Sewer repair contractors need a pipe robot that seals the joint where a house connection (lateral) enters a buried main. These joints leak, and the mains are too small to enter. A crew of two lowers the robot into a manhole, drives it to the connection by camera, keeps the lateral open, and has mortar pressed into the damage around it. They must see both the connection and the tool. The mortar supply hose must come off on command, so that it can be flushed while the robot holds the repair. A dead robot must come out on a rope.

The service vehicle supplies isolated 24 V, regulated air up to 10 bar, vacuum, and pumped mortar.

The maker is a small machine builder with general machining, sheet-metal, welding and assembly shops. Foundries, moulders, printers, gear cutters, heat treaters, finishers and electronics firms are within reach.

| Need | Target or limit |
|---|---|
| Main | round, nominal 350 mm, bores of 341 to 355 mm |
| Lateral | 100 to 150 mm, at any clock position |
| Lateral kept open | at least 300 mm deep |
| Damage covered | 200 mm across |
| Mortar pressure at the joint | 1.5 bar |
| Mortar supply line | 6 bar |
| Distance from manhole | 70 m; a winch may help |
| Travel speed | at least 0.1 m/s |
| Longest rigid unit | 1.4 m |
| Mass | 55 kg |
| Electric power | 130 W |
| Recovery pull at the rear | 1,000 N |
| Surroundings | grit and sewage, flooded to 1 m |
| Volume | 20 a year |
| Works cost | €25,000 |

# The design

**What the mortar asks for**

The mortar sets the largest force. To cover 200 mm of damage and leave a sealing land outside it, I want a pocket about 300 by 240 mm. At 1.5 bar it pushes back with π/4 × 300 × 240 × 0.15 = 8.5 kN, and the land still has to be pressed on the wall. I take 12.7 kN.

Where does that force go? If the skids carried it, the robot would work only on laterals near the top; at a side lateral it would be pushed off them. If only the shield turned, on a ring in a fixed frame, the ring would carry the full thrust. So the whole working module swivels, and a foot opposite the shield braces it. The thrust runs from wall to wall and passes no bearing. Two skids hang freely on the module's ends and stay level while it turns.

An electric lift at 10 mm/s needs 12.7 kN × 0.01 m/s = 127 W before losses, nearly all the power there is. Air at 10 bar does it without. One ram would need to be 127 mm across and would fill the middle, where the lateral's plug must pass. Two rams of 90 mm, 334 mm apart, give 2 × π/4 × 90² × 1 N/mm² = 12.7 kN.

Height is short. From the counter-support to the opened shield, the pressed stack measures 189 mm. A 355 mm bore offers 352 mm above the support's edges, so I need 163 mm of travel from a tray 82 mm high. Each bore therefore holds a foot piston that goes down 69 mm, with a ram inside it that goes up 95 mm. That is 164 mm, with about 1 mm to spare. With the foot out, the ram's collar leaves its guide in mid-stroke; cones on both lead it back in.

**A shield that must pass the pipe and then fit it**

A rigid shield curved to the main, with the same cover, would be about 310 mm wide. That leaves about 20 mm each side, too little to turn beside hoses. Mine is nitrile rubber 15 mm thick on a 1.5 mm spring-steel carrier, rolled to a 105 mm outside radius. Against the wall it opens. In the widest bore the steel sees 193,000 × 0.75 × (1/89 − 1/162) = about 730 MPa, which hard 301 stands as plain sheet and soft stainless doesn't. At the edges of the opening and the screw holes it is higher; that, and fatigue, must be worked out before release. A bolster ties the rams and backs the crown through two foam pads. Four bronze struts swing out and press two rails toward the wall. I estimate 1.7 bar at the land's weakest place, so a sensor stops the pump at 1.5.

**Getting 440 mm of plug out of a 350 mm pipe**

A rigid mast doesn't fit, and a telescopic one would drag its bladder along a broken edge. I let the bladder roll out of itself. Air at 0.3 bar draws the tape out with half of 0.03 × π/4 × 76² = 68 N. A tape at the tip pulls it home onto a reel. The feed motor gives 6.5 N m, so 190 N in the tape at the full reel's 34.3 mm radius, which counts double at the fold. The fabric locks at 160 mm across. At 2.5 bar it carries 0.25 × 80 = 20 N/mm round, of 100.

**Turning and travelling**

The shield assembly, 9.5 kg less than 70 mm off the axis, asks under 7 N m to turn, plus seals and hoses. A worm gear motor of 16 N m, through 20 to 40 teeth, gives about 28 N m after losses and holds without power. Two 6005 bearings in the hub run on a hollow shaft with a 14 mm bore for a cable and two air tubes.

One rigid train would be over 2.3 m long. I split it, with a tractor behind. A cardan joint would leave that cable and those tubes outside, so the coupling is a spiral-reinforced hose, which passes push, pull and torque with them inside. Its weakness is the tractor's footing: 22 kg on a 178 mm track resists only 22 × 9.81 × 0.089 = 19 N m, less than the swivel can give. An inclinometer stops the swivel when the tractor heels by 5 degrees.

The gritted 120 mm tyres should pull about 160 N, which needs a friction of 0.74 under tractor and head. That takes 160 × 0.06 = 9.6 N m of the travel motor's 14. Seven equal gears drive both axles, 432 mm apart. For long runs a winch tows by an eye in the nose.

**Making twenty a year for €25,000**

A cast tray would still need its bores, ports and faces machined, and twenty a year don't repay patterns. So the structure is milled or turned from 6061-T6, with most deep cavities rounded for an 11 mm cutter radius and most holes square to a face. The cost aim also gives me one control board used twice, one side plate that fits either side of the tractor, and one cover for four windows. Roller brackets and nose skirts are laser cut and bent once. The head's curved cheeks are printed in nylon. Shield and bladder need moulds whatever the volume. Gears and idler pins are steel; the swivel shaft and hinge sleeves are stainless.

I buy motors, bearings, seals, cameras, lamps, valves, connectors, the coupling hose and the bladder's fabric.

**Lines, assembly and service**

Power, data, video and air come in by one rear socket. The mortar hose and the sensor's coiled lead run outside, with slack for half a turn each way. A 20 mm air cylinder draws back the mortar coupling's sleeve, and a duckbill valve keeps pressure in the pocket while the supply hose is flushed. The nose camera looks back at the connection and the shield; a second one watches from behind.

The feed goes on the floor plate first, then the tray, bladder and guard. Pistons and cylinder heads follow, then the two ends with their skids. Bolster and shield are lowered over the bladder next; hose, rear camera, head and tractor come last. Four covers give access to plugs and glands. Tractor and head part at a union nut with two dowels, so the crew carries about 45 and 16 kg.

**Check against the brief**

The model doesn't yet have the changes named under depth and mass: its bladder and stroke still lack the length that swelling takes, and it has the heavier module.

- Main: to be tested. At 355 mm only about 1 mm of travel remains, and that rests on my estimate that the foam pads sink 4.5 mm; if they sink 1 mm more, none remains and they must be made thicker.
- Lateral: the range suits the fabric, and the swivel turns 180 degrees each way; sealing is to be tested.
- Depth: missed. The tip reaches 555 − 180 = 375 mm in the widest bore, but the bladder gets shorter as it swells, and its rounded end doesn't touch the wall. With a half-round end about 375 − 75 = 300 mm touches in a 150 mm lateral, and 375 − 50 = 325 mm in one of 100 mm, before that shortening; a bladder 40 mm shorter would touch only 260 and 285 mm. Before release, bladder and stroke must grow by the shortening, which has to be measured in a pipe; the fuller reel then pulls less.
- Damage: met, the pocket is about 300 by 240 mm.
- Mortar at 1.5 bar: to be tested. The margin at the land is only 0.2 bar, by estimate. The mortar leaves 12.7 − 8.5 = 4.2 kN to press the land; how that spreads has to be calculated first.
- Supply line: hoses and fittings are chosen for 6 bar; to be tested.
- Distance: to be tested. I expect some 45 m under its own power; the rest needs the winch.
- Speed: met, 150 degrees/s on a 60 mm radius is 0.16 m/s.
- Rigid length: met, 1.23 m from the nose eye to the rear camera's gland.
- Mass: missed. The groups add up to about 61 kg. Before release, some 6 kg must come out of the module's milled aluminium, since the tractor needs its weight for grip; where the walls can spare it has to be worked out, and it costs milling time.
- Power: met at rated load, while travel doesn't run with the other motors; missed at peak. Travel, lamps, cameras and boards take about 73 W; swivel and feed in place of travel make it about 83 W. At their peaks these two bring it to (3.5 + 2.2) × 24 + 13 = 150 W, over the 130, so the control must let only one motor run at a time; then it is 3.5 × 24 + 13 = 97 W.
- Recovery: to be tested, because the 1,000 N also pass the coupling hose, and the worms keep the wheels locked. A dead feed also leaves the bladder limp in the lateral; whether the rope drags it out past a broken edge is part of that test.
- Flooding: gaskets, seals and glands are there; to be tested under water.
- Views and hose release: two cameras and a release cylinder are there; to be tested in a pipe.
- Volume: the processes suit 20 a year.
- Cost: not costed; the parts list has to be priced against the €25,000 before release. Stock material, shared pieces and bought drives serve it.

design.py (build123d, millimetres) builds the pieces and their assembly, and ends with product, the parts list, where each made piece names the folder of its shop programs. Part 1 of 5:

FILE: design.py
"""Sewer lateral-connection injection robot: working module on two skids, coupling hose, trailing head and tractor.

The module's pieces have their origin on the swivel axis under the bladder: x to the rear, z along the bladder.
The pieces of head and tractor have theirs where their axis crosses the module's.
"""
import math
from dataclasses import dataclass, replace

from build123d import *


# ---------------------------------------------------------------- pose and ranges
AXIS_HEIGHT = 114
ROLL = 16
BEND = 63.5
PIVOT_X = 562
BEND_LIMIT, SWIVEL_LIMIT = 70, 180
LIFT_STROKE, FOOT_STROKE, FEED_STROKE, RELEASE_STROKE = 95, 69, 440, 6

# ---------------------------------------------------------------- shop standards
PITCH = {3: 0.5, 4: 0.7, 5: 0.8, 6: 1, 8: 1.25, 12: 1.5, 20: 1.5, 25: 1.5}
CLEARANCE = {3: 3.4, 4: 4.5, 5: 5.5, 6: 6.6, 8: 9}
COUNTERBORE = {3: 6.5, 4: 8, 5: 10, 6: 11, 8: 15}
CAP_HEAD = {3: 5.5, 4: 7, 5: 8.5, 6: 10, 8: 13}
BUTTON_HEAD = {5: 9.5, 6: 10.5, 8: 14}
HEX_KEY = {3: 2.5, 4: 3, 5: 4, 6: 5, 8: 6}
CAP, FLUSH, BUTTON, GRUB = "ISO4762", "ISO10642", "ISO7380", "ISO4026"
KEY_WIDTH = {10: 3, 12: 4, 15: 5, 25: 6}  # the hollow shaft takes the next smaller key
LEAD_IN = 0.5
BACKLASH = 0.12
BOND_GAP = 0.04  # retaining compound between a gear or reel and its motor's shaft
PRESS, PILOT_PLAY = 0.02, 0.1  # interference of a bearing in its seat; play of a pilot in its bore
PLAY = 0.3  # end play of what turns between two faces
CUTTER_R = 11  # corners of deep pockets
GASKET_T, GASKET_SQUEEZE = 1, 0.2
GASKET_GAP = GASKET_T - GASKET_SQUEEZE

# ---------------------------------------------------------------- tray
TRAY_X, TRAY_Y, TRAY_FLOOR, TRAY_TOP = 223, 55, -72, 10
CEILING = -2
BAY_X, BAY_Y, BAY_FLOOR, WELL_XS, DRAIN_X, DRAIN_D = 113, 45, -80, (-105, 65), 98, 8  # room for the bladder's feed
SLOT_X, SLOT_H, SLOT_Z, SEAM_X, SEAM_SIZE = 61, 7, -61.5, 120, (1.6, 0.5)
SLOT_R = 1.6  # the slots' corners
HATCH_X, HATCH_Z, HATCH_L, HATCH_H = -80, -34, 40, 34
LEAD_SLOT_X, LEAD_SLOT_L = -99, 24  # way of the feed's cable
COVER_XS, COVER_T, COVER_H = (-147, 107), 5, 64
COVER_SCREW_XS, COVER_SCREW_Z = (-131, -44, 4, 91), 25
FLOOR_Y, FLOOR_T, FLOOR_BEVEL = 58, 13, 3
FLOOR_SCREW_XS, FLOOR_SCREW_Y = (78, 123, 135, 199, 212), 50
FLOOR_PIN, FLOOR_PIN_X, FLOOR_PIN_HOLE = (4, 16), 100, 4.1  # two dowels hold the feet's guides in line with the cylinders
KEEL_X, KEEL_Y, KEEL_T, KEEL_BEVEL = 215, 40, 18, 9
FLOOR_BOTTOM = TRAY_FLOOR - FLOOR_T
COVER_Z = TRAY_TOP - COVER_H / 2

# ---------------------------------------------------------------- lift: in each of two bores a foot piston goes down, and the ram inside it goes up
LIFT_X, LIFT_BORE, LIFT_BAR, PISTON_PLAY, GUIDE_PLAY = 167, 102, 10, 0.2, 0.5
FOOT_D, FOOT_BORE, FOOT_BOTTOM, FOOT_FLOOR, FOOT_SPIGOT_D, FOOT_SPIGOT_H = 98, 93.5, -91, 5, 60, 7
RAM_D, RAM_PLAY, RAM_BORE, RAM_CROWN, RAM_COLLAR_D, RAM_COLLAR_H, RAM_STOP, RAM_TOP = 90, 0.1, 80, 23, 93, 4.5, 14, 40
FOOT_MOUTH, RAM_TAIL = (97.5, 7.5), (90.5, 3.5)  # (diameter at the end, length) of the cones that lead the ram's collar back into the foot
CYLINDER_W, CYLINDER_TOP, CYLINDER_NECK_D, CYLINDER_NECK_TOP, CYLINDER_SPIGOT, CYLINDER_SCREW, CYLINDER_SEAT = 111, 26, 104, 36, 2, 45, 16
FOOT_RING, RAM_RING, CYLINDER_RING, INLET_RING = (97, 2.5), (89, 2.5), (104, 1.5), (5, 1.5)
GROOVE_W, GROOVE_DEPTH = 3.3, 2.1  # squeezes a cord of 2.5 by 16%
STRIP_T = 1.5  # PTFE guide strips keep metal off metal; wipers keep grit off strips and seals
WIPER_T, WIPER_W, WIPER_H, WIPER_MOUTH = 4, 5, 8, 2  # ISO 6195 A housing: rod + 8, 5 wide, behind a mouth of rod + 4 for the lip
RAM_GROOVES = {"ring": (RAM_RING[0] + 2 * RAM_RING[1], 16, GROOVE_W), "strip": (RAM_D + 2 * STRIP_T, 21.5, 6.3), "wiper": (RAM_D + 2 * WIPER_T, 29.5, WIPER_W)}  # diameter, z, width
FOOT_GROOVES = {"wiper": (FOOT_D + 2 * WIPER_T, -83.7, WIPER_W), "strip": (FOOT_D + 2 * STRIP_T, -77, GROOVE_W)}
PORT_X, PORT_Z, INLET_Y, DUCT_D = 192, 5.5, -20, 2.5
FOOT_LAND = TRAY_FLOOR + FOOT_STROKE
FOOT_GROOVE_Z = FOOT_LAND + 2

# ---------------------------------------------------------------- shield: ovals are (half length, half angle)
SHIELD_Z, SHIELD_R, SHIELD_T, CARRIER_T, POCKET_DEPTH = 17, 105, 15, 1.5, 7
SHIELD_EDGE = [(22, 218), (40, 212), (60, 197), (75, 180), (90, 157), (100, 128), (108, 90)]  # (angle, half length)
SHIELD_X, SHIELD_WRAP = 221, 112
POCKET, POCKET_SLOPE = (147, 73), (12, 6)
RIM_OUTSIDE, OPENING, RIM_INSIDE, RIM_PROUD = (82, 52), (70, 46), (65, 42.5), 4
SHIELD_SCREW_SPOTS = [(-100, 42), (0, 66)]
NOZZLE_SPOT, SENSOR_SPOT, MORTAR_BORE = (104, 27), (104, -27), 12
BOSS_D, BOSS_FOOT, BOSS_FLANGE_D, BOSS_FLANGE_T, SENSOR_SKIN, RUBBER_NIP = 24, 84, 32, 2.5, 1.7, 0.3
CARRIER_R = SHIELD_R - SHIELD_T
LINING_R = CARRIER_R - CARRIER_T
POCKET_R = SHIELD_R - POCKET_DEPTH
SENSOR_FACE = POCKET_R - SENSOR_SKIN

# ---------------------------------------------------------------- shield mount
# A bolster ties both rams and backs the shield's crown through two pads; struts at its sides swing out and press the rails square on the wall.
# The rails' wings reach along the pocket's four diagonals to the pads, so that the land is backed all round.
BOLSTER_X, BOLSTER_Y, BOLSTER_R, BOLSTER_TOP, BOLSTER_BORE, WAIST_X, WAIST_Y = 190, 68, 154, 64, 94, 81, 56
BOLSTER_SCREW_XS, WINDOW_XS, WINDOW_YS, CORD_YS = (142, 178), (86, 122), (22, 54), (-36, -28)
PAD_T, FRONT_PAD_X, REAR_PAD_X = 10, -106, 70
MAIN_D = 350
RAIL_ANGLE, RAIL_X, RAIL_W, RAIL_FOOT, RAIL_SCREW_ANGLE, RAIL_SCREW_XS = 76, 60, 37, 69.5, 85, (-45, -15, 15, 45)
WING_X, WING_W, WING_FOOT, WING_BEVEL, NUT_NOTCH = 130, 13, 74.2, 4, (14, 12)
HINGE_ANGLE, HINGE_R, HINGE_D, HINGE_SEAT, STRUT_PIVOT, STRUT_W, STRUT_T = 79, 78, 12, 4, (69.5, -15), 18, 10
STRUT_BRACKET_STEPS = [(64, 45), (67.5, 24), (STRUT_PIVOT[0] + STRUT_W / 2, 14)]  # (y, top)
LUG_ANGLE, LUG_XS, LUG_W, LUG_FOOT, BUFFER = 74, (132, 172), 16, 74, (6.4, 16, 12)
BOLSTER_BOTTOM, BOLSTER_AXIS = TRAY_TOP + 1, BOLSTER_TOP - BOLSTER_R
HINGE_TOP = STRUT_T + 2 * PLAY + 2
OPEN_LINING_R = MAIN_D / 2 - SHIELD_T - CARRIER_T
BUFFER_R = (BOLSTER_Y + BUFFER[1] / 2) / math.sin(math.radians(LUG_ANGLE))

# ---------------------------------------------------------------- bladder: air rolls it out of itself into the lateral, and a tape at its tip draws it back inside out
BLADDER_D, BLADDER_TIP_D, BLADDER_TOP, BLADDER_WALL = 80, 70, 555, 1.5
BLADDER_TAPER = [(BLADDER_D / 2, 424), (BLADDER_TIP_D / 2 + 2.5, 525), (BLADDER_TIP_D / 2, 540)]  # (radius, z)
RIB_ZS, RIB_PITCH = (118, 258, 424), 5
TICK_TOP, TICK_PITCH, TICK_COUNT, TICK_SIZE, TICK_DEPTH, SCALE_TURN = 518, 40, 9, (28, 5), 0.4, -47
FABRIC_T, BLADDER_BAR, BEAD_D, BEAD_H, BEAD_SQUEEZE = 0.5, 2.5, 85, 6, 1
MAST_FOOT, MAST_SEAT, MAST_H, THROAT_D = 10.5, 6, 16, 68
GUARD_D, GUARD_BORE, GUARD_END, GUARD_FLARE, GUARD_RECESS = 87, 81, 86, (85, 8), 88.5
GUARD_FLANGE_D, GUARD_FLANGE_W, GUARD_FLANGE_T, GUARD_HOLES = 112, 93, 9, (66, 76)
TAPE_W, TAPE_T, DEAD_TURNS, TAB_SIZE = 50, 1, 2, (30, 25)
BLADDER_BORE = BLADDER_D - 2 * (BLADDER_WALL + FABRIC_T)
TAB_Z = BLADDER_TOP - BLADDER_WALL - FABRIC_T

# ---------------------------------------------------------------- feed: a case under the bladder, with a room under bladder air for the reel and a dry tower for the motor
CASE_XS, CASE_Y, TOWER_X, TOWER_Y, TOWER_ZS, TOWER_RIM, TOWER_CORNER, CASE_LID_T = (-47, 48), 44.5, -88, 32, (-69, 51), 8.5, 6.5, 5
FEED_X, FEED_BOX, FEED_BOX_L, FEED_BOX_SCREW, FEED_MOTOR_D, FEED_MOTOR_L, FEED_SHAFT_D, FEED_SEAL = -51, 44, 28, 17.5, 36, 56, 10, (10, 18, 6)
FEED_PILOT_H, FEED_PILOT_PLAY = 3, 0.04  # the motor's pilot centres it in the seal's seat
REEL_Z, REEL_D, REEL_CORE_D, REEL_FLANGE, REEL_HUB_L, REEL_ROOM_D = -37, 77, 28, 2, 24, 78
REEL_ROOM = (12, 90)  # its ends count from the motor's face
REEL_TURNS = 6.8  # the tip goes twice the stroke: 610 of tape, then 270 of the folded bladder, fill the reel to 69 across
REEL_BUSH, REEL_RING, REEL_COVER_D, REEL_COVER_W, REEL_COVER_T, REEL_COVER_HOLES = (12, 16, 12), (73, 2.5), 110, (85, 88), 5, (64, 72)
VALVE_REACH, VALVE_PORT, GLAND_REACH, GLAND_ELBOW = 16, 6.5, 26, 9
REEL_COVER_Z = CASE_XS[1] - FEED_X
REEL_GROOVE_Z = REEL_ROOM[1] + 3

# ---------------------------------------------------------------- black housings
HOUSING_Y, HOUSING_R, FACET_FOOT, FACET_L, FACET_TILT = 80, 92, -15, 66, 35
END_PLATE_T = 8
REAR_FACE, FRONT_FACE = 339, -343
LID_X, LID_L, LID_W, LID_T, LID_HOLES, WINDOW_D, COVER_RING = 265, 64, 60, 4, (52, 46), 36, (41, 2)
CAVITY = [(20, 33), (73, -19), (73, -36), (45, -72), (22, -82)]
REAR_CAVITY_END, FRONT_CAVITY_END, GEAR_POCKET_END = 298, -327, 329
GLAND_SPOTS, VALVE_SPOT = [(66, -20), (64, -39)], (-66, -20)
PILOT_D, PILOT_H, HUB_BOLT_CIRCLE = 47, 3, 56
BOARD_L, BOARD_W, BOARD_T, BOARD_CORNER, BOARD_HOLES, SPACER_H, BOARD_Z = 90, 60, 1.6, 3, (82, 52), 6, -30
BOARD_PLUGS = {"supply": (-16, 22), "onward": (16, 22), "motor A": (-16, -22), "motor B": (16, -22), "camera": (38, 0)}
PLATE_FACE = TRAY_X + END_PLATE_T
HOUSING_MOUTH = PLATE_FACE + GASKET_GAP

# ---------------------------------------------------------------- swivel
SWIVEL_MODULE, WHEEL_TEETH, PINION_TEETH, PINION_ANGLE, GEAR_XS = 1.5, 40, 20, 27, (311, 327)
SHAFT_D, SHAFT_BORE, SHAFT_XS, SEAL_D, PINION_BORE = 25, 14, (300, 438), 30, 12
BEARING_6005, BEARING_XS = (25, 32, 47, 12), (342, 374)  # bore, inner ring, outside, width
HUB_SEAL, HUB_SEAL_X, LOCK_NUT_X, LINE_SEAL_X, LINE_SEAL_L = (30, 42, 7), 388, 302, 410, 12
SWIVEL_BOX, SWIVEL_BOX_L, SWIVEL_BOX_SCREW, SWIVEL_MOTOR_L = 50, 42, 20, 52
PINION_PHASE = -ROLL * WHEEL_TEETH / PINION_TEETH
SWIVEL_CENTRES = SWIVEL_MODULE * (WHEEL_TEETH + PINION_TEETH) / 2
PINION_Y, PINION_Z = -SWIVEL_CENTRES * math.sin(math.radians(PINION_ANGLE)), -SWIVEL_CENTRES * math.cos(math.radians(PINION_ANGLE))

# ---------------------------------------------------------------- hub, fork, rear camera
JOURNAL_D, JOURNAL_PLAY, JOURNAL_L, HUB_D, HUB_END_D, HUB_CONE_X, HUB_END, HUB_RAMP_X, HUB_RAMP_ANGLE = 72, 0.2, 33, 80, 70, 385, 420, 374, 15
ARM_XS, ARM_Y, ARM_T, ARM_H, ARM_NOTCH_XS, ARM_NOTCH = (373, 506), 30, 10, 26, (428, 462), 4
UPRIGHT_XS, UPRIGHT_T, UPRIGHT_TOP = (473, 503), 8, 78
REAR_CAM_XS, REAR_CAM_Y, REAR_CAM_ZS, BEZEL_X, REAR_LENS_Z = (458, 502), 24, (45, 89), 437, 67
REAR_GLAND_Z, PURGE_SPOT = 57, (4, 75)
CAMERA_D, CAMERA_L, LAMP_D, LENS_GLASS_D, LAMP_GLASS_D, GLASS_T, GLASS_SEAT = 25, 40, 20, 30, 22, 3, 8
HOSE_D, HOSE_BORE, HOSE_R, HOSE_START, HOSE_END, FERRULE_D = 36, 20, 104, 474, 133, 32
HOSE_NUT_XS, HOSE_NUT_AF, HOSE_THREAD = (422, 450), 32, 24
TAIL_D, TAIL_COLLAR, DOG_W, DOG_L, FERRULE_PIN, FERRULE_PIN_X = 18, (21.5, 4), 6, 5.5, (8, 16), 180  # dogs and a pin take the swivel's reaction

# ---------------------------------------------------------------- skids: they carry the module near the middle of a main of 350; other mains take other skid plates, shields and counter supports
REAR_SKID_X, FRONT_SKID_X, SKID_T, SKID_TOP, SKID_BOTTOM = 382, -360, 20, -54, -111  # the plates clear the floor
BUSH_D, BUSH_PRESS, BUSH_FLANGE_D, HANGER_W, REAR_RING_D, FRONT_RING_D = 78, 0.1, 84, 26, 88, 104
ROLLER_D, ROLLER_W, ROLLER_EDGE, ROLLER_Y, CAMBER, SLEEVE_D = 60, 32, 15, 108, 45, 12
BRACKET_W, BRACKET_T, BRACKET_R = 42, 5, 6.5
LEG_OUT, LEG_END, WEB_IN, WEB_END, AXLE_SEAT, WEB_SCREW = 27, 10, -39, -13, -17, -5  # from the roller's middle
RUNNER_D, RUNNER_STRAIGHT, RUNNER_TIP, RUNNER_ANGLE, RUNNER_R = 10, 98, 24, 35, 15
ROLLER_Z = -AXIS_HEIGHT + (ROLLER_D / 2 + ROLLER_W / 2 - 2 * ROLLER_EDGE) * math.cos(math.radians(CAMBER)) + ROLLER_EDGE

# ---------------------------------------------------------------- nose
DISC_D, DISC_T, DISC_NOTCHES, FRONT_JOURNAL_X, NOSE_PILOT_D, NOSE_BORE = 156, 14, 12, -369, 30, 12
NOSE_REAR, NOSE_TIP, NOSE_Y, NOSE_KEEL_Y, NOSE_STEP_Z, NOSE_RAIL, NOSE_BOTTOM = -432, -672, 44, 36, -30, 18, -100
CHEEK_XS, CHEEK_T, CHEEK_TOP = (-675, -455), 12, 60
SKIRT_T, SKIRT_KNEE_Z, SKIRT_ANGLE, SKIRT_RISE = 3, -51, 22, 49
SKIRT_FRONT = (-676, -599, -530)  # at its top, knee and bottom
BRACKET_XS = (-580, -455)
CAM_REAR, CAM_SEAM, CAM_FACE, CAM_Y, CAM_TOP, CAP_FOOT = -585, -520, -487, 50, 109, 73
CAM_RELIEF_SPOT, CAM_RELIEF_D, CAM_RELIEF_DEPTH = (-529, 36), 60, 2
LENS_Z, LAMP_Y, LENS_R, LAMP_R, CAM_WIRE_X, CAP_DEPTH = 90, 34, 18, 16, -551, 18
NOSE_FACE = FRONT_JOURNAL_X - JOURNAL_L

# ---------------------------------------------------------------- trailing head
HEAD_XS, HEAD_Y, HEAD_R, HEAD_TOP, DECK_T = (155, 316), 56, 72, 10, 4
HEAD_POCKET_XS, HEAD_POCKET_Y, HEAD_POCKET_FLOOR = (218, 304), 44, -48
DECK_PAD, DECK_BOSS = 2.5, (12, 6)
CLAMP_END, CLAMP_Y, CLAMP_TOP, CLAMP_GAP, CLAMP_STEP = 205, 26, 32, 0.4, (198, -12, 24)
HEAD_GLAND_Y, HEAD_GLAND_Z, BANJO_X, BANJO_Y, TEE_Y = 34, -9, 238, -3, -45
HEAD_CHEEK_TIP, HEAD_CHEEK_FULL, HEAD_CHEEK_TOP = 138, 225, 16
HEAD_PLATE_END, TOWER_YS, TOWER_TOP, STRAP_TOP = 330, (-25, 63), 42, 50
COUPLING_Y, COUPLING_Z, SOCKET_D, SOCKET_NECK_D, SOCKET_END = 41, 36, 28, 20, 388
RELEASE_Y, RELEASE_Z, RELEASE_SIZE, RELEASE_END, RELEASE_FORK_XS = -5, 27, 32, 364, (371, 381)
RELEASE_ROD_D, RELEASE_PORT_X, RELEASE_PORT_H, SOCKET_TAIL, BLUE_HOSE_START = 12, 347, 13, 300, 408
LATCH_XS, LATCH_BORE, LATCH_COLLAR_D = (367, 387), 24, 33  # the coupling's sliding sleeve
GUARD_XS, GUARD_Y, GUARD_TOP = (208, 262), 50, 38
RIB_YS, RIB_FOOT, DUCKBILL_XS, DUCKBILL_FLANGE, DUCKBILL_WALL, DUCKBILL_SLIT = (12, 22), 12, (334, 358), (22, 2), 1.5, 0.2
FENDER_XS, FENDER_YS, FENDER_FOOT, FENDER_TOP = (330, 352), (62, 70), (41, 13, 21), 58  # its foot: y, bottom, top
SOCKET_TAIL_D, HOSE_CLAMP_W, HOSE_CLAMP_T = 17, 9, 0.8
NECK_D, NECK_FLAT_END, SLEEVE_XS, SLEEVE_OD, SLEEVE_THREAD, SLEEVE_PITCH, LOCK_RING_W, JOINT_X = 68, 410, (442, 520), 72, 64, 2, 10, 480
NECK_THREAD_END, NECK_PILOT_D, COLLAR_XS, COLLAR_D, COLLAR_THREAD, SLEEVE_SEAT_D, FINE_PITCH = 460, 61, (482, 500), 61.5, 54, 56, 1.5
WAIST_D, FLANGE_D, FLANGE_XS, CONE_END, TRACTOR_PILOT_D = 60, 100, (578, 622), 650, 50
JOINT_BORE, JOINT_PLUG_L, JOINT_SPIGOT, JOINT_PIN, JOINT_PIN_SEAT, JOINT_PIN_Y = 34, 30, (24, 12), (5, 32), 12, 21.5

# ---------------------------------------------------------------- tractor: its wheelbase is long enough to carry the overhanging head
TRACTOR_XS, TRACTOR_Y, TRACTOR_ZS, TRACTOR_RIM, TRACTOR_WEB = (655, 1234), 36, (-105, 38), 12, (-18, -12)
FRONT_AXLE_X, DRIVE_MODULE, DRIVE_TEETH, DRIVE_W, AXLE_D, AXLE_COLLAR_D = 733, 2, 36, 12, 15, 19
IDLER_PIN, IDLER_COLLAR, IDLER_PLAY, IDLER_BUSH_L, BUSH_CLOSES, PIN_SEAT = (12, 28), (18, 2.5), 0.05, 15, 0.04, 4.2  # the bush closes by its interference
GEAR_HOLES, GEAR_HOLE_D, GEAR_HOLE_CIRCLE = 6, 15, 43
TYRE_D, RIM_D, WHEEL_W, WHEEL_Y, WHEEL_BORE, WHEEL_HUB = 120, 96, 28, 75, 12, 20
ROOM_L, SIDE_PLATE_L, SIDE_PLATE_T, SIDE_BOSS_H, SIDE_SCREW_PITCH = 526, 560, 6, 11, 108
SIDE_CORD, SIDE_CORD_OUT, SIDE_SCREW_EDGE = 2, 2.55, 4.5  # an O-ring runs round each room, inside the screws
BEARING_6002, AXLE_SEAL, AXLE_PLAY = (15, 20.4, 32, 9), (15, 26, 7), 0.2
TRAVEL_BOX, TRAVEL_BOX_L, TRAVEL_BOX_SCREW, TRAVEL_MOTOR_L = 60, 44, 24, 140
TETHER_SPOT, TETHER_D, TETHER_THREAD, TETHER_GRIP, TRACTOR_PILOT_L = (14, 15), 18, 25, 14, 18
AXLE_Z = TYRE_D / 2 - AXIS_HEIGHT
GEAR_ROW = [FRONT_AXLE_X + k * DRIVE_MODULE * DRIVE_TEETH for k in range(7)]  # axle, four idlers, motor, axle
AXLE_XS, IDLER_XS, DRIVE_X, TRACTOR_MIDDLE = GEAR_ROW[::6], GEAR_ROW[1:5], GEAR_ROW[5], GEAR_ROW[3]
ROOM_XS = (TRACTOR_MIDDLE - ROOM_L / 2, TRACTOR_MIDDLE + ROOM_L / 2)
ROOM_ZS = (TRACTOR_ZS[0] + TRACTOR_RIM, TRACTOR_ZS[1] - TRACTOR_RIM)

# ---------------------------------------------------------------- fittings
BANJO_Z, BANJO_REACH, TEE_ARM, FITTING_L = 11, 18, 8, 14
PLUG_SIZE, SENSOR_END, ELBOW_Z, ELBOW_REACH, REGULATOR_L = (24, 16, 10), 60, 71, 30, 22
SAFETY_ROPE_ZS, TERMINAL_L, BONDED_SEAL = (-26, -40), 22, (6.7, 11, 1)
HOSE_LINES = [(0, 3, 6.5), (-2.8, -3.4, 4), (2.8, -3.4, 4)]  # (y, z, diameter) of the cable and the air tubes in a bore of 14
NECK_LINES = [(0, 3.2, 7), (-4.3, -2, 4), (4.3, -2, 4), (0, -4.7, 4)]

# ---------------------------------------------------------------- threads cut on the lathe: (male, diameter, pitch, from, to)
NOSE_THREADS = [(True, COLLAR_THREAD, FINE_PITCH, JOINT_X, COLLAR_XS[1] - 3), (True, WAIST_D, FINE_PITCH, SLEEVE_XS[1] + 1, SLEEVE_XS[1] + LOCK_RING_W + 2)]
NECK_THREAD = (True, SLEEVE_THREAD, SLEEVE_PITCH, SLEEVE_XS[0] + 4, NECK_THREAD_END)
LOCK_RING_THREAD = (False, WAIST_D, FINE_PITCH, SLEEVE_XS[1], SLEEVE_XS[1] + LOCK_RING_W)
COUPLING_THREAD = (False, SLEEVE_THREAD, SLEEVE_PITCH, SLEEVE_XS[0], NECK_THREAD_END + 4)
COLLAR_NUT_THREAD = (False, COLLAR_THREAD, FINE_PITCH, *COLLAR_XS)
SHAFT_THREADS = [(True, SHAFT_D, 1.5, SHAFT_XS[0], LOCK_NUT_X + 7), (True, HOSE_THREAD, 1.5, HOSE_NUT_XS[0] + 2, SHAFT_XS[1])]
NOZZLE_THREAD, SENSOR_THREAD = ((False, 20, PITCH[20], BOSS_FOOT, end) for end in (POCKET_R, SENSOR_FACE))

# ================================================================ frames
X, Y, Z = Vector(1, 0, 0), Vector(0, 1, 0), Vector(0, 0, 1)
BOTH = (-1, 1)
UP, DOWN = (Align.CENTER, Align.CENTER, Align.MIN), (Align.CENTER, Align.CENTER, Align.MAX)
CUT, KEEP = Mode.SUBTRACT, Mode.INTERSECT
LEVEL = Pos(0, 0, AXIS_HEIGHT)
MODULE = LEVEL * Rot(-ROLL, 0, 0)
TRAIL = LEVEL * Pos(PIVOT_X, 0, 0) * Rot(0, 0, -BEND)
ENDS = [Rot(0, 0, 180), Location()]  # front, rear
Z_TO_X, Z_TO_Y = Rot(0, 90, 0), Rot(-90, 0, 0)


def sin(degrees):
    return math.sin(math.radians(degrees))


def cos(degrees):
    return math.cos(math.radians(degrees))


def across(x):
    """Sketch plane (y, z) that extrudes to the rear."""
    return Plane.YZ.offset(x)


def lengthwise(y):
    """Sketch plane (x, z) that extrudes toward -y."""
    return Plane.XZ.offset(-y)


def flat(z):
    return Plane.XY.offset(z)


def facing(point, out):
    """A place at point whose z points out of the work."""
    return Plane(point, z_dir=out).location


def mirrored(half):
    """A whole outline from its right half."""
    return half + [(-u, *rest) for u, *rest in reversed(half)]


def on_shield(x, angle, radius):
    return Pos(x, 0, SHIELD_Z) * Rot(-angle, 0, 0) * Pos(0, 0, radius)


def on_facet(x, side):
    return Pos(x, side * HOUSING_Y, FACET_FOOT) * Rot(-side * (90 - FACET_TILT), 0, 0) * Pos(0, -side * FACET_L / 2, 0)


def roller_place(side):
    """In a skid: z along the axle, y away from the swivel axis."""
    return Rot(0, 0, 90 - 90 * side) * Pos(0, ROLLER_Y, ROLLER_Z) * Rot(-CAMBER, 0, 0)


def skirt_slope(side, out=0):
    """On the slanted face of a nose skirt: origin at its knee, z outward."""
    return Pos(0, side * NOSE_KEEL_Y, SKIRT_KNEE_Z) * Rot(-side * (90 + SKIRT_ANGLE), 0, 0) * Pos(0, 0, out)


# ================================================================ features
def block(xs, ys, zs, mode=Mode.ADD):
    with Locations(tuple(sum(span) / 2 for span in (xs, ys, zs))):
        Box(*(abs(span[1] - span[0]) for span in (xs, ys, zs)), mode=mode)


def area(us, vs, radius=0, mode=Mode.ADD):
    """A rectangle between limits, in the open sketch."""
    with Locations((sum(us) / 2, sum(vs) / 2)):
        size = abs(us[1] - us[0]), abs(vs[1] - vs[0])
        RectangleRounded(*size, radius, mode=mode) if radius else Rectangle(*size, mode=mode)


def outline(points, radius=0, mode=Mode.ADD):
    """A closed outline in the open sketch; a third number rounds that corner, radius all others."""
    corners = [Vector(p[0], p[1]) for p in points]
    if sum(a.cross(b).Z for a, b in zip(corners, corners[1:] + corners[:1])) < 0:
        corners, points = corners[::-1], points[::-1]
    face = Face(Wire.make_polygon(corners))
    for corner, point in zip(corners, points):
        if r := point[2] if len(point) > 2 else radius:
            face = face.fillet_2d(r, [face.vertices().sort_by_distance(corner)[0]])
    add(face, mode=mode)


def blend(section, spots, radius):
    """Rounds the corners of the open sketch that lie nearest to some spots."""
    fillet([section.vertices().sort_by_distance(spot)[0] for spot in spots], radius)


def bore(places, d, depth, lead_in=0):
    with Locations(*places):
        Cylinder(d / 2, depth, align=DOWN, mode=CUT)
        if lead_in:
            Cone(d / 2, d / 2 + lead_in, lead_in, align=DOWN, mode=CUT)


def boss(places, d, height):
    with Locations(*places):
        Cylinder(d / 2, height, align=UP)


def tap(places, d, depth):
    """A thread, and its core hole three pitches deeper."""
    bore(places, d, depth)
    bore(places, d - PITCH[d], depth + 3 * PITCH[d])


def ring_groove(places, ring):
    """Face groove for an O-ring (bore, cord): squeezed by a quarter."""
    inside, cord = ring
    with BuildSketch(*[Plane(place) for place in places]) as groove:
        Circle(inside / 2 + 1.175 * cord)
        Circle(inside / 2 - 0.175 * cord, mode=CUT)
    extrude(groove.sketch, amount=-0.75 * cord, mode=CUT)


def bore_grooves(places, grooves):
    """Grooves (diameter, z, width) inside upright bores."""
    for d, z, width in grooves.values():
        bore([place * Pos(0, 0, z + width) for place in places], d, width)


def contour(start, steps, way, edge):
    """(place, radius) along a turned face; way is 1 outside and -1 inside. Each shoulder open to an end is chamfered, but for those deep in a bore."""
    points = []
    for d, end in steps:
        first, last = d if isinstance(d, tuple) else (d, d)
        points += [p for p in ((start, first / 2), (end, last / 2)) if p not in points]
        start = end
    result = []
    for k, (at, r) in enumerate(points):
        before, after = points[:k], points[k + 1:]
        rise = way * (r - before[-1][1]) if before and before[-1][0] == at else 9 * (not before)
        fall = way * (r - after[0][1]) if after and after[0][0] == at else 9 * (not after)
        if way < 0 and (at - points[0][0] if rise > edge else points[-1][0] - at) > 3 * r:
            result.append((at, r))
        elif edge and rise > edge and after and after[0][1] == r and all(way * r > way * p[1] for p in before):
            result += [(at, r - way * edge), (at + edge, r)]
        elif edge and fall > edge and before and before[-1][1] == r and all(way * r > way * p[1] for p in after):
            result += [(at - edge, r), (at, r - way * edge)]
        else:
            result.append((at, r))
    return result


def turned(start, outside, inside=(), axis=Axis.Z, edge=LEAD_IN, mode=Mode.ADD):
    """Revolves steps of (diameter, end) from start; a pair of diameters is a cone, and a bore of 0 is solid."""
    inside = inside or [(0, outside[-1][1])]
    hollow = [(at, r if r > edge else 0) for at, r in contour(start, inside, -1, edge)]
    hollow = [p for p in hollow if p[1] or p[0] in [start] + [end for _, end in inside]]
    points = contour(start, outside, 1, edge) + hollow[::-1]
    with BuildSketch(Plane.XY if axis == Axis.X else Plane.ZX) as section:
        outline(points)
    revolve(section.sketch, axis, mode=mode)


def spur_gear(module, teeth, plane):
    """Involute teeth of 20 degrees; one tooth lies on x."""
    pitch_r = module * teeth / 2
    base_r, tip_r, root_r = pitch_r * cos(20), pitch_r + module, pitch_r - 1.25 * module

    def half_angle(r):
        pressure = math.acos(min(base_r / r, 1))
        return math.degrees((math.pi * module - 2 * BACKLASH) / (4 * pitch_r) + math.tan(math.radians(20)) - math.radians(20) - math.tan(pressure) + pressure)

    def point(r, angle):
        return Vector(r * cos(angle), r * sin(angle))

    radii, step, edges = (root_r, pitch_r, tip_r), 360 / teeth, []
    for k in range(teeth):
        rising, falling = ([point(r, k * step + way * half_angle(r)) for r in radii[::-way]] for way in BOTH)
        following = point(root_r, (k + 1) * step - half_angle(root_r))
        edges += [Edge.make_three_point_arc(*rising), Edge.make_line(rising[-1], falling[0]), Edge.make_three_point_arc(*falling), Edge.make_line(falling[-1], following)]
    return plane * Face(Wire(edges))


def keyway_size(bore_d):
    """DIN 6885: width, and how far the keyway reaches from the axis."""
    return KEY_WIDTH[bore_d], bore_d / 2 + KEY_WIDTH[bore_d] / 2 - 0.2


def keyway(bore_d, zs):
    width, reach = keyway_size(bore_d)
    block((0, reach), (-width / 2, width / 2), zs, CUT)


def key_seat(plane, length, width):
    """DIN 6885 seat in a shaft; plane lies on the shaft's skin."""
    with BuildSketch(plane) as seat:
        SlotOverall(length, width)
    extrude(seat.sketch, amount=-(width / 2 + 0.5), mode=CUT)


# ================================================================ screws: all are set with a thread lock that also seals
@dataclass(frozen=True)
class Screws:
    """Screws of one size. A seat is the face under a head; grip is what they pass before their thread, sunk their counterbore."""
    norm: str
    d: int
    length: int
    grip: float
    seats: list
    sunk: float = 0

    def on(self, places):
        return replace(self, seats=[place * seat for place in places for seat in self.seats])

    def clear(self):
        if self.grip:
            bore(self.seats, CLEARANCE[self.d], self.grip)
        with Locations(*self.seats):
            if self.norm == FLUSH:
                Cone(CLEARANCE[self.d] / 2, 1.12 * self.d, 1.12 * self.d - CLEARANCE[self.d] / 2, align=DOWN, mode=CUT)
            if self.sunk:
                Cylinder(COUNTERBORE[self.d] / 2, self.sunk, align=UP, mode=CUT)

    def thread(self, depth=0):
        tap([seat * Pos(0, 0, -self.grip) for seat in self.seats], self.d, depth or self.length - self.grip + 2 * PITCH[self.d])

    def end_threads(self):
        """(male, diameter, pitch, from, to) of each screw's thread along the axis of a turned piece."""
        spans = [sorted((seat * Pos(0, 0, -z)).position.Z for z in (self.grip, self.length + 2 * PITCH[self.d])) for seat in self.seats]
        return [(False, self.d, PITCH[self.d], *span) for span in spans]

    def tapped_holes(self):
        """For the thread list of a bought unit."""
        spans = [[tuple((seat * Pos(0, 0, -z)).position) for z in (self.grip, self.length + 2 * PITCH[self.d])] for seat in self.seats]
        return [{"male": False, "d": self.d, "pitch": PITCH[self.d], "from": a, "to": b} for a, b in spans]


def hub_bolts(x, out):
    return [facing((x, HUB_BOLT_CIRCLE / 2 * cos(a), HUB_BOLT_CIRCLE / 2 * sin(a)), out) for a in range(45, 360, 90)]


def grid(sizes, z):
    return [Pos(a * sizes[0] / 2, b * sizes[1] / 2, z) for a in BOTH for b in BOTH]


COVER_PLACES = [Plane((0, side * TRAY_Y, COVER_Z), X, side * Y).location for side in BOTH]
LID_PLACES = [on_facet(end * LID_X, side) for end in BOTH for side in BOTH]
SKIDS = [LEVEL * Pos(x, 0, 0) for x in (FRONT_SKID_X, REAR_SKID_X)]
ROLLERS = [roller_place(side) for side in BOTH]
FRONT_BOARD = Plane((-PLATE_FACE - SPACER_H, 0, BOARD_Z), -Y, -X).location
TRACTOR_BOARD = Plane((TRACTOR_MIDDLE - 50, TRACTOR_WEB[1] + SPACER_H, -10), X, Y).location
SIDE_PLATES = [Pos(TRACTOR_MIDDLE, 0, AXLE_Z) * turn * Pos(0, TRACTOR_Y, 0) for turn in ENDS]
AXLES = [Pos(x, 0, AXLE_Z) * Z_TO_Y for x in AXLE_XS]
WHEEL_SIDES = [Rot(180, 0, 0) * Pos(0, 0, WHEEL_Y), Pos(0, 0, WHEEL_Y)]
WHEELS = [axle * side for axle in AXLES for side in WHEEL_SIDES]
SWIVEL_MOTOR = Pos(REAR_CAVITY_END, PINION_Y, PINION_Z)
FEED_MOTOR = Plane((FEED_X, 0, REEL_Z), Z, X).location
*IDLERS, TRAVEL_MOTOR = [Plane((x, TRACTOR_WEB[1], AXLE_Z), X, -Y).location for x in (*IDLER_XS, DRIVE_X)]
WHEEL_KEY = Plane((GEAR_XS[1], 0, -SHAFT_D / 2), X, -Z).location
GEAR_KEY = Plane((AXLE_D / 2, 0, 7.5 - TRACTOR_Y), Z, X).location
RIM_KEY = Plane((WHEEL_BORE / 2, 0, WHEEL_HUB / 2), Z, X).location
HUB_RAMP = Pos(HUB_RAMP_X, 0, HUB_D / 2) * Rot(0, HUB_RAMP_ANGLE, 0)
FORK_SIDES = [Location(), Rot(180, 0, 0)]
LIFTS = [end * Pos(LIFT_X, 0, 0) for end in ENDS]
RAILS = [end * on_shield(0, RAIL_ANGLE, 0) for end in ENDS]
RAIL_ENDS = [Rot(RAIL_ANGLE - HINGE_ANGLE, 0, 0) * facing((end * RAIL_X, 0, HINGE_R), end * X) for end in BOTH]
BRACKET_ENDS = [facing((end * RAIL_X, *STRUT_PIVOT), end * X) for end in BOTH]
LUGS = [end * on_shield(0, side * LUG_ANGLE, 0) for end in ENDS for side in BOTH]
STRUT_LINE = on_shield(0, HINGE_ANGLE, HINGE_R).position - Vector(0, *STRUT_PIVOT)
STRUTS = [side * Plane(Vector(end * (RAIL_X + PLAY + STRUT_T / 2), *STRUT_PIVOT) + STRUT_LINE / 2, STRUT_LINE, end * X).location for side in ENDS for end in BOTH]
HINGES = [rail * end for rail in RAILS for end in RAIL_ENDS] + [side * end for side in ENDS for end in BRACKET_ENDS]

FLOOR_SCREWS = Screws(CAP, 5, 20, FLOOR_T - 5, [facing((end * x, side * FLOOR_SCREW_Y, FLOOR_BOTTOM + 5), -Z) for x in FLOOR_SCREW_XS for end in BOTH for side in BOTH], 5)
KEEL_SCREWS = Screws(FLUSH, 5, 10, FOOT_BOTTOM - FOOT_SPIGOT_H - FLOOR_BOTTOM + KEEL_T, [facing((0, side * 20, FLOOR_BOTTOM - KEEL_T), -Z) for side in BOTH])
MAST_SCREWS = Screws(CAP, 5, 20, GUARD_FLANGE_T, grid(GUARD_HOLES, MAST_FOOT + GUARD_FLANGE_T))
CASE_SCREWS = Screws(FLUSH, 5, 16, BAY_FLOOR - FLOOR_BOTTOM, [seat * Rot(180, 0, 0) for seat in grid((48, 74), FLOOR_BOTTOM)])
CASE_LID_SCREWS = Screws(FLUSH, 3, 12, CASE_LID_T + GASKET_GAP, [facing((TOWER_X - GASKET_GAP - CASE_LID_T, y, z), -X) for y, z in
                         mirrored([(TOWER_Y - 4, z) for z in (-63, -27, 9, 45)]) + [(0, TOWER_ZS[0] + 4), (0, TOWER_ZS[1] - 4)]])
COVER_SCREWS = Screws(FLUSH, 4, 12, COVER_T, [Pos(x, row * COVER_SCREW_Z, COVER_T) for x in COVER_SCREW_XS for row in BOTH])
PLATE_SCREWS = Screws(FLUSH, 6, 20, END_PLATE_T, [facing((PLATE_FACE, y, z), X) for y, z in mirrored([(41, -17), (41, -43)])])
HOUSING_SCREWS = Screws(BUTTON, 5, 16, HOUSING_MOUTH - TRAY_X, [facing((TRAY_X, y, z), -X) for y, z in mirrored([(40, 33), (70, -51)])])
LID_SCREWS = Screws(FLUSH, 4, 8, LID_T, grid(LID_HOLES, LID_T))
DRAIN_PLUGS = Screws(BUTTON, 6, 6, 0, [facing((278, side * HOUSING_Y, -38), side * Y) for side in BOTH])
VENT_PLUG = Screws(BUTTON, 5, 8, 0, [facing((REAR_FACE, -65, -24), X)])
EARTH_SCREW = Screws(FLUSH, 3, 6, 0, [facing((237, -HOUSING_Y, -41), -Y)])
BOARD_SCREWS = Screws(CAP, 3, 12, SPACER_H + BOARD_T, grid(BOARD_HOLES, BOARD_T))
CYLINDER_SCREWS = Screws(CAP, 6, 16, CYLINDER_SEAT - TRAY_TOP, grid([2 * CYLINDER_SCREW] * 2, CYLINDER_SEAT))
GREASE_PLUG = Screws(CAP, 6, 8, 0, [facing((27, -CYLINDER_W / 2, 21), -Y)])  # its duct opens on the ram above the seal
BOLSTER_SCREWS = Screws(CAP, 8, 25, 13, [Pos(x - LIFT_X, 0, RAM_TOP + 13) for x in BOLSTER_SCREW_XS], BOLSTER_TOP - RAM_TOP - 13)
STRUT_BRACKET_SCREWS = Screws(FLUSH, 6, 20, STRUT_BRACKET_STEPS[0][0] - WAIST_Y, [facing((end * x, STRUT_BRACKET_STEPS[0][0], 35), Y) for x in (35, 51) for end in BOTH])
HINGE_SCREW = Screws(CAP, 6, 30, HINGE_TOP + HINGE_SEAT, [Pos(0, 0, HINGE_TOP)])
RAIL_SCREWS = Screws(BUTTON, 5, 10, CARRIER_T, [Rot(RAIL_ANGLE - RAIL_SCREW_ANGLE, 0, 0) * Pos(x, 0, CARRIER_R) for x in RAIL_SCREW_XS])
LUG_SCREWS = Screws(BUTTON, 5, 10, CARRIER_T, [Pos(LUG_XS[0] + x, 0, CARRIER_R) for x in (6, 19)])
BUFFER_SCREW = Screws(CAP, 6, 20, BUFFER[2], [facing((LUG_XS[1] + BUFFER[2], 0, BUFFER_R), X)])
CARRIER_SEATS = RAIL_SCREWS.on(RAILS).seats + LUG_SCREWS.on(LUGS).seats
SHIELD_SCREWS = Screws(FLUSH, 4, 16, SHIELD_T, [on_shield(x, side * a, POCKET_R) for x, a in SHIELD_SCREW_SPOTS for side in BOTH])
FEED_MOTOR_SCREWS = Screws(CAP, 4, 30, FEED_BOX_L - 4, [facing((a * FEED_BOX_SCREW, b * FEED_BOX_SCREW, 4 - FEED_BOX_L), -Z) for a in BOTH for b in BOTH], 4)
REEL_COVER_SCREWS = Screws(FLUSH, 4, 12, REEL_COVER_T, grid(REEL_COVER_HOLES, REEL_COVER_Z + REEL_COVER_T))
TAPE_SCREWS = Screws(FLUSH, 4, 8, DEAD_TURNS * TAPE_T, [facing((0, REEL_CORE_D / 2 + DEAD_TURNS * TAPE_T, sum(REEL_ROOM) / 2 + end * 11), Y) for end in BOTH])
HUB_SCREWS = Screws(CAP, 6, 80, 72, hub_bolts(REAR_FACE + 72, X), 9)
NOSE_SCREWS = Screws(CAP, 6, 90, FRONT_CAVITY_END + BONDED_SEAL[2] - NOSE_FACE, hub_bolts(FRONT_CAVITY_END + BONDED_SEAL[2], X))
SWIVEL_MOTOR_SCREWS = Screws(CAP, 4, 50, SWIVEL_BOX_L, [facing((-SWIVEL_BOX_L, a * SWIVEL_BOX_SCREW, b * SWIVEL_BOX_SCREW), -X) for a, b in ((-1, -1), (1, -1), (-1, 1))])
ARM_SCREWS = Screws(CAP, 5, 12, 4.5, [facing((x, ARM_Y + 4.5, 0), Y) for x in (402, 413)], 5.5)
UPRIGHT_SCREW = Screws(CAP, 6, 8, 2, [facing((485, REAR_CAM_Y + UPRIGHT_T + 2, 0), Y)], 6)
REAR_CAM_SCREWS = Screws(CAP, 4, 14, UPRIGHT_T, [facing((492, side * (REAR_CAM_Y + UPRIGHT_T), z), side * Y) for side in BOTH for z in (50, 68)])
BEZEL_SCREWS = Screws(CAP, 3, 50, REAR_CAM_XS[1] - 3 - REAR_CAM_XS[0], [facing((REAR_CAM_XS[1] - 3, side * 19, z), X) for side in BOTH for z in (55, 76)], 3)
REAR_SKID_SCREWS = Screws(CAP, 6, 30, 13, [facing((3, side * 22, -64), X) for side in BOTH], 7)
FRONT_SKID_SCREWS = Screws(CAP, 6, 30, 13, [facing((3, side * 22, -99), X) for side in BOTH], 7)
AXLE_SCREW = Screws(CAP, 8, 55, LEG_OUT - AXLE_SEAT, [Pos(0, 0, LEG_OUT)])
WEB_SCREWS = Screws(FLUSH, 5, 16, BRACKET_T, [facing((0, WEB_IN + BRACKET_T, WEB_SCREW), Y)])
CHEEK_SCREWS = Screws(CAP, 5, 16, 6, [facing((x, side * (NOSE_Y + 6), z), side * Y) for side in BOTH for x, z in ((-663, 36), (-661, 4), (-463, 48), (-463, 27))], 6)
PIVOT_SCREWS = Screws(BUTTON, 8, 20, CHEEK_T, [facing((-553, side * (NOSE_Y + CHEEK_T), 37), side * Y) for side in BOTH])
SKIRT_SCREWS = Screws(FLUSH, 4, 12, SKIRT_T, [facing((-520, side * (NOSE_KEEL_Y + SKIRT_T), z), side * Y) for side in BOTH for z in (-74, -91)])
SLOPE_SCREWS = Screws(FLUSH, 4, 8, SKIRT_T, [skirt_slope(side, SKIRT_T) * Pos(x, -side * 37, 0) for side in BOTH for x in (-640, -521)])
CAMERA_SCREWS = Screws(CAP, 5, 16, 10, [facing((x, 0, CHEEK_TOP - 10), -Z) for x in (-566, -503)])
CAP_SCREWS = Screws(CAP, 3, 35, 27, [facing((CAM_SEAM + 27, side * 18, CAP_FOOT + 5), X) for side in BOTH], 6)
CLAMP_SCREWS = Screws(CAP, 4, 40, 28, [Pos(x, side * 20.5, 28) for x in (168, 193) for side in BOTH], 4)
DECK_SCREWS = Screws(FLUSH, 4, 12, DECK_T, [Pos(x, y, HEAD_TOP + DECK_T) for x, y in ((214, -50), (305, -50), (305, 50))])
POTTING_PLUGS = Screws(FLUSH, 4, 12, 4, [Pos(181, side * HEAD_GLAND_Y, HEAD_TOP) for side in BOTH])
GUARD_SCREWS = Screws(CAP, 4, 30, 22, [Pos(x, GUARD_Y, HEAD_TOP + 22) for x in (222, 250)], 6)
HEAD_CHEEK_SCREWS = Screws(CAP, 4, 14, 4, [facing((x, side * (HEAD_Y + 4), -16), side * Y) for side in BOTH for x in (236, 286)], 14)
HEAD_PLATE_SCREWS = Screws(CAP, 5, 20, 8, [facing((HEAD_XS[1] + 8, y, z), X) for y, z in mirrored([(49, -28), (40, -4)])], 6)
NECK_SCREWS = Screws(CAP, 6, 20, 7, [facing((HEAD_PLATE_END - 7, y, z), -X) for y, z in mirrored([(24, -2), (13, -21)])], 7)
STRAP_SCREWS = Screws(CAP, 4, 16, 4, [Pos((HEAD_XS[1] + HEAD_PLATE_END) / 2, y, TOWER_TOP + 4) for y in (-5, 25, 57)], 4)
FENDER_SCREWS = Screws(CAP, 3, 35, FENDER_XS[1] - FENDER_XS[0], [facing((FENDER_XS[1], y, 17), X) for y in (45, 53)])
RELEASE_SCREWS = Screws(CAP, 3, 40, 30, [facing((HEAD_PLATE_END + 30, RELEASE_Y + a * 12, RELEASE_Z + b * 11), X) for a in BOTH for b in BOTH], 4)
FORK_SCREW = Screws(CAP, 5, 12, 4.5, [facing((RELEASE_FORK_XS[0] + 4.5, RELEASE_Y, RELEASE_Z), X)], 5.5)
LATCH_SCREW = Screws(GRUB, 4, 6, 0, [facing((sum(RELEASE_FORK_XS) / 2, COUPLING_Y + SOCKET_D / 2 + 6, COUPLING_Z), Y)])
TEST_PLUGS = Screws(CAP, 5, 8, 0, [Pos(x, 0, z) for x, z in ((602, 43), (629, 38))], 12)
PILOT_SCREWS = Screws(CAP, 6, 12, 5, [facing((TRACTOR_XS[0] + 8, y, z), (0, y, z)) for y, z in ((-30, 0), (30, 0), (0, 30))], 8)

SIDE_PLATE_SCREWS = Screws(CAP, 5, 16, SIDE_PLATE_T, [facing((x, SIDE_PLATE_T, z - AXLE_Z), Y) for x, z in
                           [((k - 2.5) * SIDE_SCREW_PITCH, z) for k in range(6) for z in (TRACTOR_ZS[0] + SIDE_SCREW_EDGE, TRACTOR_ZS[1] - SIDE_SCREW_EDGE)]
                           + [(end * (ROOM_L + SIDE_PLATE_L) / 4, sum(TRACTOR_ZS) / 2) for end in BOTH]])
TRAVEL_MOTOR_SCREWS = Screws(CAP, 4, 45, TRAVEL_BOX_L - 5, [facing((a * TRAVEL_BOX_SCREW, b * TRAVEL_BOX_SCREW, 5 - TRAVEL_BOX_L), -Z) for a in BOTH for b in BOTH], 5)
WHEEL_SCREW = Screws(BUTTON, 5, 12, 2.4, [Pos(0, 0, WHEEL_HUB + 2)])

FLOOR_PINS = [end * facing((FLOOR_PIN_X, FLOOR_SCREW_Y, TRAY_FLOOR), -Z) for end in ENDS]
LIFT_PORTS = [Plane((end * PORT_X, TRAY_Y, PORT_Z), -end * X, Y).location for end in BOTH]
BLADDER_PORT = Plane((CASE_XS[1] + REEL_COVER_T, 0, SLOT_Z), Y, X).location
FEED_GLAND = Plane((TOWER_X - GASKET_GAP - CASE_LID_T, -8, -54), Y, -X).location * Rot(0, 0, 8)  # its elbow points at the lead slot
TOW_EYE = Plane((NOSE_TIP, 0, 20), Z, -X).location
HARNESS_PLUGS = [MODULE * Plane((PLATE_FACE, 0, 10), Y, X).location, TRAIL * Pos(260, 24, HEAD_POCKET_FLOOR)]
TEE = Pos(BANJO_X, TEE_Y, HEAD_TOP + DECK_T + BANJO_Z)
LIFT_INLET, INLET_SEAT = facing((PLATE_FACE, INLET_Y, PORT_Z), X), facing((TRAY_X, INLET_Y, PORT_Z), -X)
NOSE_GLAND = facing((FRONT_CAVITY_END, 0, 0), X)
DECK_INLET = facing((BANJO_X, BANJO_Y, HEAD_TOP - DECK_BOSS[1]), -Z)
JOINT_PINS = [facing((JOINT_X, side * JOINT_PIN_Y, 0), X) for side in BOTH]
ROPE_TERMINALS = [facing((HUB_END, 0, SAFETY_ROPE_ZS[0]), X), facing((HEAD_XS[0], 0, SAFETY_ROPE_ZS[1]), -X)]
TRAY_GLANDS = [facing((end * TRAY_X, y, z), -end * X) for end in BOTH for y, z in GLAND_SPOTS]
FILL_VALVE = facing((TRAY_X, *VALVE_SPOT), -X)
REAR_CAM_GLAND, PURGE_PORT = facing((REAR_CAM_XS[1], 0, REAR_GLAND_Z), X), facing((REAR_CAM_XS[1], *PURGE_SPOT), X)
HEAD_GLANDS = [facing((HEAD_XS[0], side * HEAD_GLAND_Y, HEAD_GLAND_Z), -X) for side in BOTH]
TETHER_SOCKET = facing((TRACTOR_XS[1], *TETHER_SPOT), X)
EYES = [Plane((TRACTOR_XS[1], TETHER_SPOT[0], z), Z, X).location for z in (-30, -70)]
BANJOS = [Plane((BANJO_X, BANJO_Y, HEAD_TOP + DECK_T), -Y, Z).location,
          Plane((RELEASE_PORT_X, RELEASE_Y - RELEASE_SIZE / 2 - RELEASE_PORT_H, RELEASE_Z), -X, -Y).location]


# ================================================================ tray
def make_tray():
    with BuildPart() as tray:
        block((-TRAY_X, TRAY_X), (-TRAY_Y, TRAY_Y), (TRAY_FLOOR, TRAY_TOP))
        with BuildSketch(flat(TRAY_FLOOR)):
            RectangleRounded(2 * BAY_X, 2 * BAY_Y, CUTTER_R)
        extrude(amount=CEILING - TRAY_FLOOR, mode=CUT)
        with BuildSketch(flat(CEILING)):
            area(WELL_XS, (-BAY_Y, BAY_Y), CUTTER_R)
        extrude(amount=TRAY_TOP - CEILING, mode=CUT)
        bore([lift * Pos(0, 0, TRAY_TOP) for lift in LIFTS], LIFT_BORE, TRAY_TOP - TRAY_FLOOR, LEAD_IN)
        with BuildSketch(lengthwise(TRAY_Y)):  # drain slots and hatches
            with Locations((0, SLOT_Z)):
                RectangleRounded(2 * SLOT_X, SLOT_H, SLOT_R)
            with Locations((HATCH_X, HATCH_Z)):
                RectangleRounded(HATCH_L, HATCH_H, 7)
        extrude(amount=2 * TRAY_Y, mode=CUT)
        with BuildSketch(lengthwise(TRAY_Y)), Locations((LEAD_SLOT_X, SLOT_Z)):
            SlotOverall(LEAD_SLOT_L, SLOT_H)
        extrude(amount=TRAY_Y - BAY_Y + 1, mode=CUT)
        with Locations(*[(end * SEAM_X, side * TRAY_Y, (TRAY_FLOOR + TRAY_TOP) / 2) for end in BOTH for side in BOTH]):  # seams at the cylinders
            Box(SEAM_SIZE[0], 2 * SEAM_SIZE[1], TRAY_TOP - TRAY_FLOOR, mode=CUT)
        tap(LIFT_PORTS, 5, 5.5)
        bore(LIFT_PORTS + [INLET_SEAT * Rot(180, 0, 0)], DUCT_D, 14)
        bore(FLOOR_PINS, FLOOR_PIN_HOLE, FLOOR_PIN[1] / 2 + 1)
        bore(FLOOR_PINS, FLOOR_PIN_HOLE - 0.3, FLOOR_PIN[1] / 2 + 2.5)  # room under the reamer
        FLOOR_SCREWS.thread()
        CYLINDER_SCREWS.on(LIFTS).thread()
        COVER_SCREWS.on(COVER_PLACES).thread(12)
        PLATE_SCREWS.on(ENDS).thread()
    return tray.part


def make_floor_plate():
    with BuildPart() as plate:
        block((-TRAY_X, TRAY_X), (-FLOOR_Y, FLOOR_Y), (FLOOR_BOTTOM, TRAY_FLOOR))
        chamfer(plate.edges().filter_by(Axis.X).group_by(Axis.Z)[0], FLOOR_BEVEL)
        with BuildSketch(flat(TRAY_FLOOR)):
            RectangleRounded(2 * BAY_X, 2 * BAY_Y, CUTTER_R)
        extrude(amount=BAY_FLOOR - TRAY_FLOOR, mode=CUT)
        bore([lift * Pos(0, 0, TRAY_FLOOR) for lift in LIFTS], FOOT_D + GUIDE_PLAY, FLOOR_T, 0.3)
        bore_grooves(LIFTS, FOOT_GROOVES)
        bore([lift * facing((0, 0, FLOOR_BOTTOM), -Z) for lift in LIFTS], FOOT_D + 2 * WIPER_MOUTH, WIPER_W)
        bore([Pos(end * DRAIN_X, 0, BAY_FLOOR) for end in BOTH], DRAIN_D, BAY_FLOOR - FLOOR_BOTTOM)
        with BuildSketch(flat(FLOOR_BOTTOM)):  # the screws' heads lie in notches
            with Locations(*[(end * x, side * FLOOR_Y) for x in FLOOR_SCREW_XS for end in BOTH for side in BOTH]):
                SlotCenterToCenter(2 * (FLOOR_Y - FLOOR_SCREW_Y), COUNTERBORE[5], rotation=90)
        extrude(amount=FLOOR_SCREWS.sunk, mode=CUT)
        bore([pin * Pos(0, 0, FLOOR_T) for pin in FLOOR_PINS], FLOOR_PIN[0] - PRESS, FLOOR_T)
        replace(FLOOR_SCREWS, sunk=0).clear()
        CASE_SCREWS.clear()
    return plate.part


def make_counter_support():
    """Rides on the foot pistons, and bears on the pipe opposite the shield."""
    with BuildPart() as keel:
        block((-KEEL_X, KEEL_X), (-KEEL_Y, KEEL_Y), (FLOOR_BOTTOM - KEEL_T, FLOOR_BOTTOM))
        chamfer(keel.edges().filter_by(Axis.X).group_by(Axis.Z)[0], KEEL_BEVEL)
        for end in BOTH:
            block((end * (LIFT_X - FOOT_D / 2 - WIPER_MOUTH - 1), end * KEEL_X), (-KEEL_Y, KEEL_Y), (FOOT_BOTTOM - PLAY, FLOOR_BOTTOM), CUT)
        bore([lift * Pos(0, 0, FOOT_BOTTOM - PLAY) for lift in LIFTS], FOOT_SPIGOT_D + 0.4, FOOT_SPIGOT_H - PLAY, LEAD_IN)
        KEEL_SCREWS.on(LIFTS).clear()
    return keel.part


def make_side_cover():
    with BuildPart() as cover:
        block(COVER_XS, (-COVER_H / 2, COVER_H / 2), (0, COVER_T))
        COVER_SCREWS.clear()
    return cover.part


# ================================================================ black housings
def housing_section(plane):
    side_z = -math.sqrt(HOUSING_R**2 - HOUSING_Y**2)
    half = [(HOUSING_Y, side_z), (HOUSING_Y, FACET_FOOT), (HOUSING_Y - FACET_L * sin(FACET_TILT), FACET_FOOT + FACET_L * cos(FACET_TILT))]
    with BuildSketch(plane) as section:
        with BuildLine():
            Polyline(mirrored(half))
            ThreePointArc((-HOUSING_Y, side_z), (0, -HOUSING_R), (HOUSING_Y, side_z))
        make_face()
    return section.sketch


def cavity_section(plane):
    with BuildSketch(plane) as section:
        outline(mirrored(CAVITY), CUTTER_R)
    return section.sketch


def make_rear_end_plate():
    """Both end plates are set on the tray with flange sealant."""
    with BuildPart() as plate:
        extrude(housing_section(across(TRAY_X)), amount=END_PLATE_T, dir=X)
        PLATE_SCREWS.clear()
        HOUSING_SCREWS.clear()
        tap(TRAY_GLANDS[2:], 12, END_PLATE_T)
        tap([FILL_VALVE], 8, END_PLATE_T)
        tap([LIFT_INLET], 5, 5.5)
        bore([INLET_SEAT], INLET_RING[0] + 2 * INLET_RING[1], 0.75 * INLET_RING[1])
    return plate.part


def make_front_end_plate():
    with BuildPart() as plate:
        extrude(housing_section(across(-TRAY_X)), amount=END_PLATE_T, dir=-X)
        PLATE_SCREWS.on(ENDS[:1]).clear()
        HOUSING_SCREWS.on(ENDS[:1]).clear()
        tap(TRAY_GLANDS[:2], 12, END_PLATE_T)
        BOARD_SCREWS.on([FRONT_BOARD]).thread(END_PLATE_T)
    return plate.part


def make_housing_gasket():
    with BuildPart() as gasket:
        extrude(housing_section(across(PLATE_FACE)), amount=GASKET_T, dir=X)
        extrude(cavity_section(across(PLATE_FACE)), amount=GASKET_T, dir=X, mode=CUT)
        bore(HOUSING_SCREWS.seats, CLEARANCE[5], END_PLATE_T + GASKET_T)
    return gasket.part
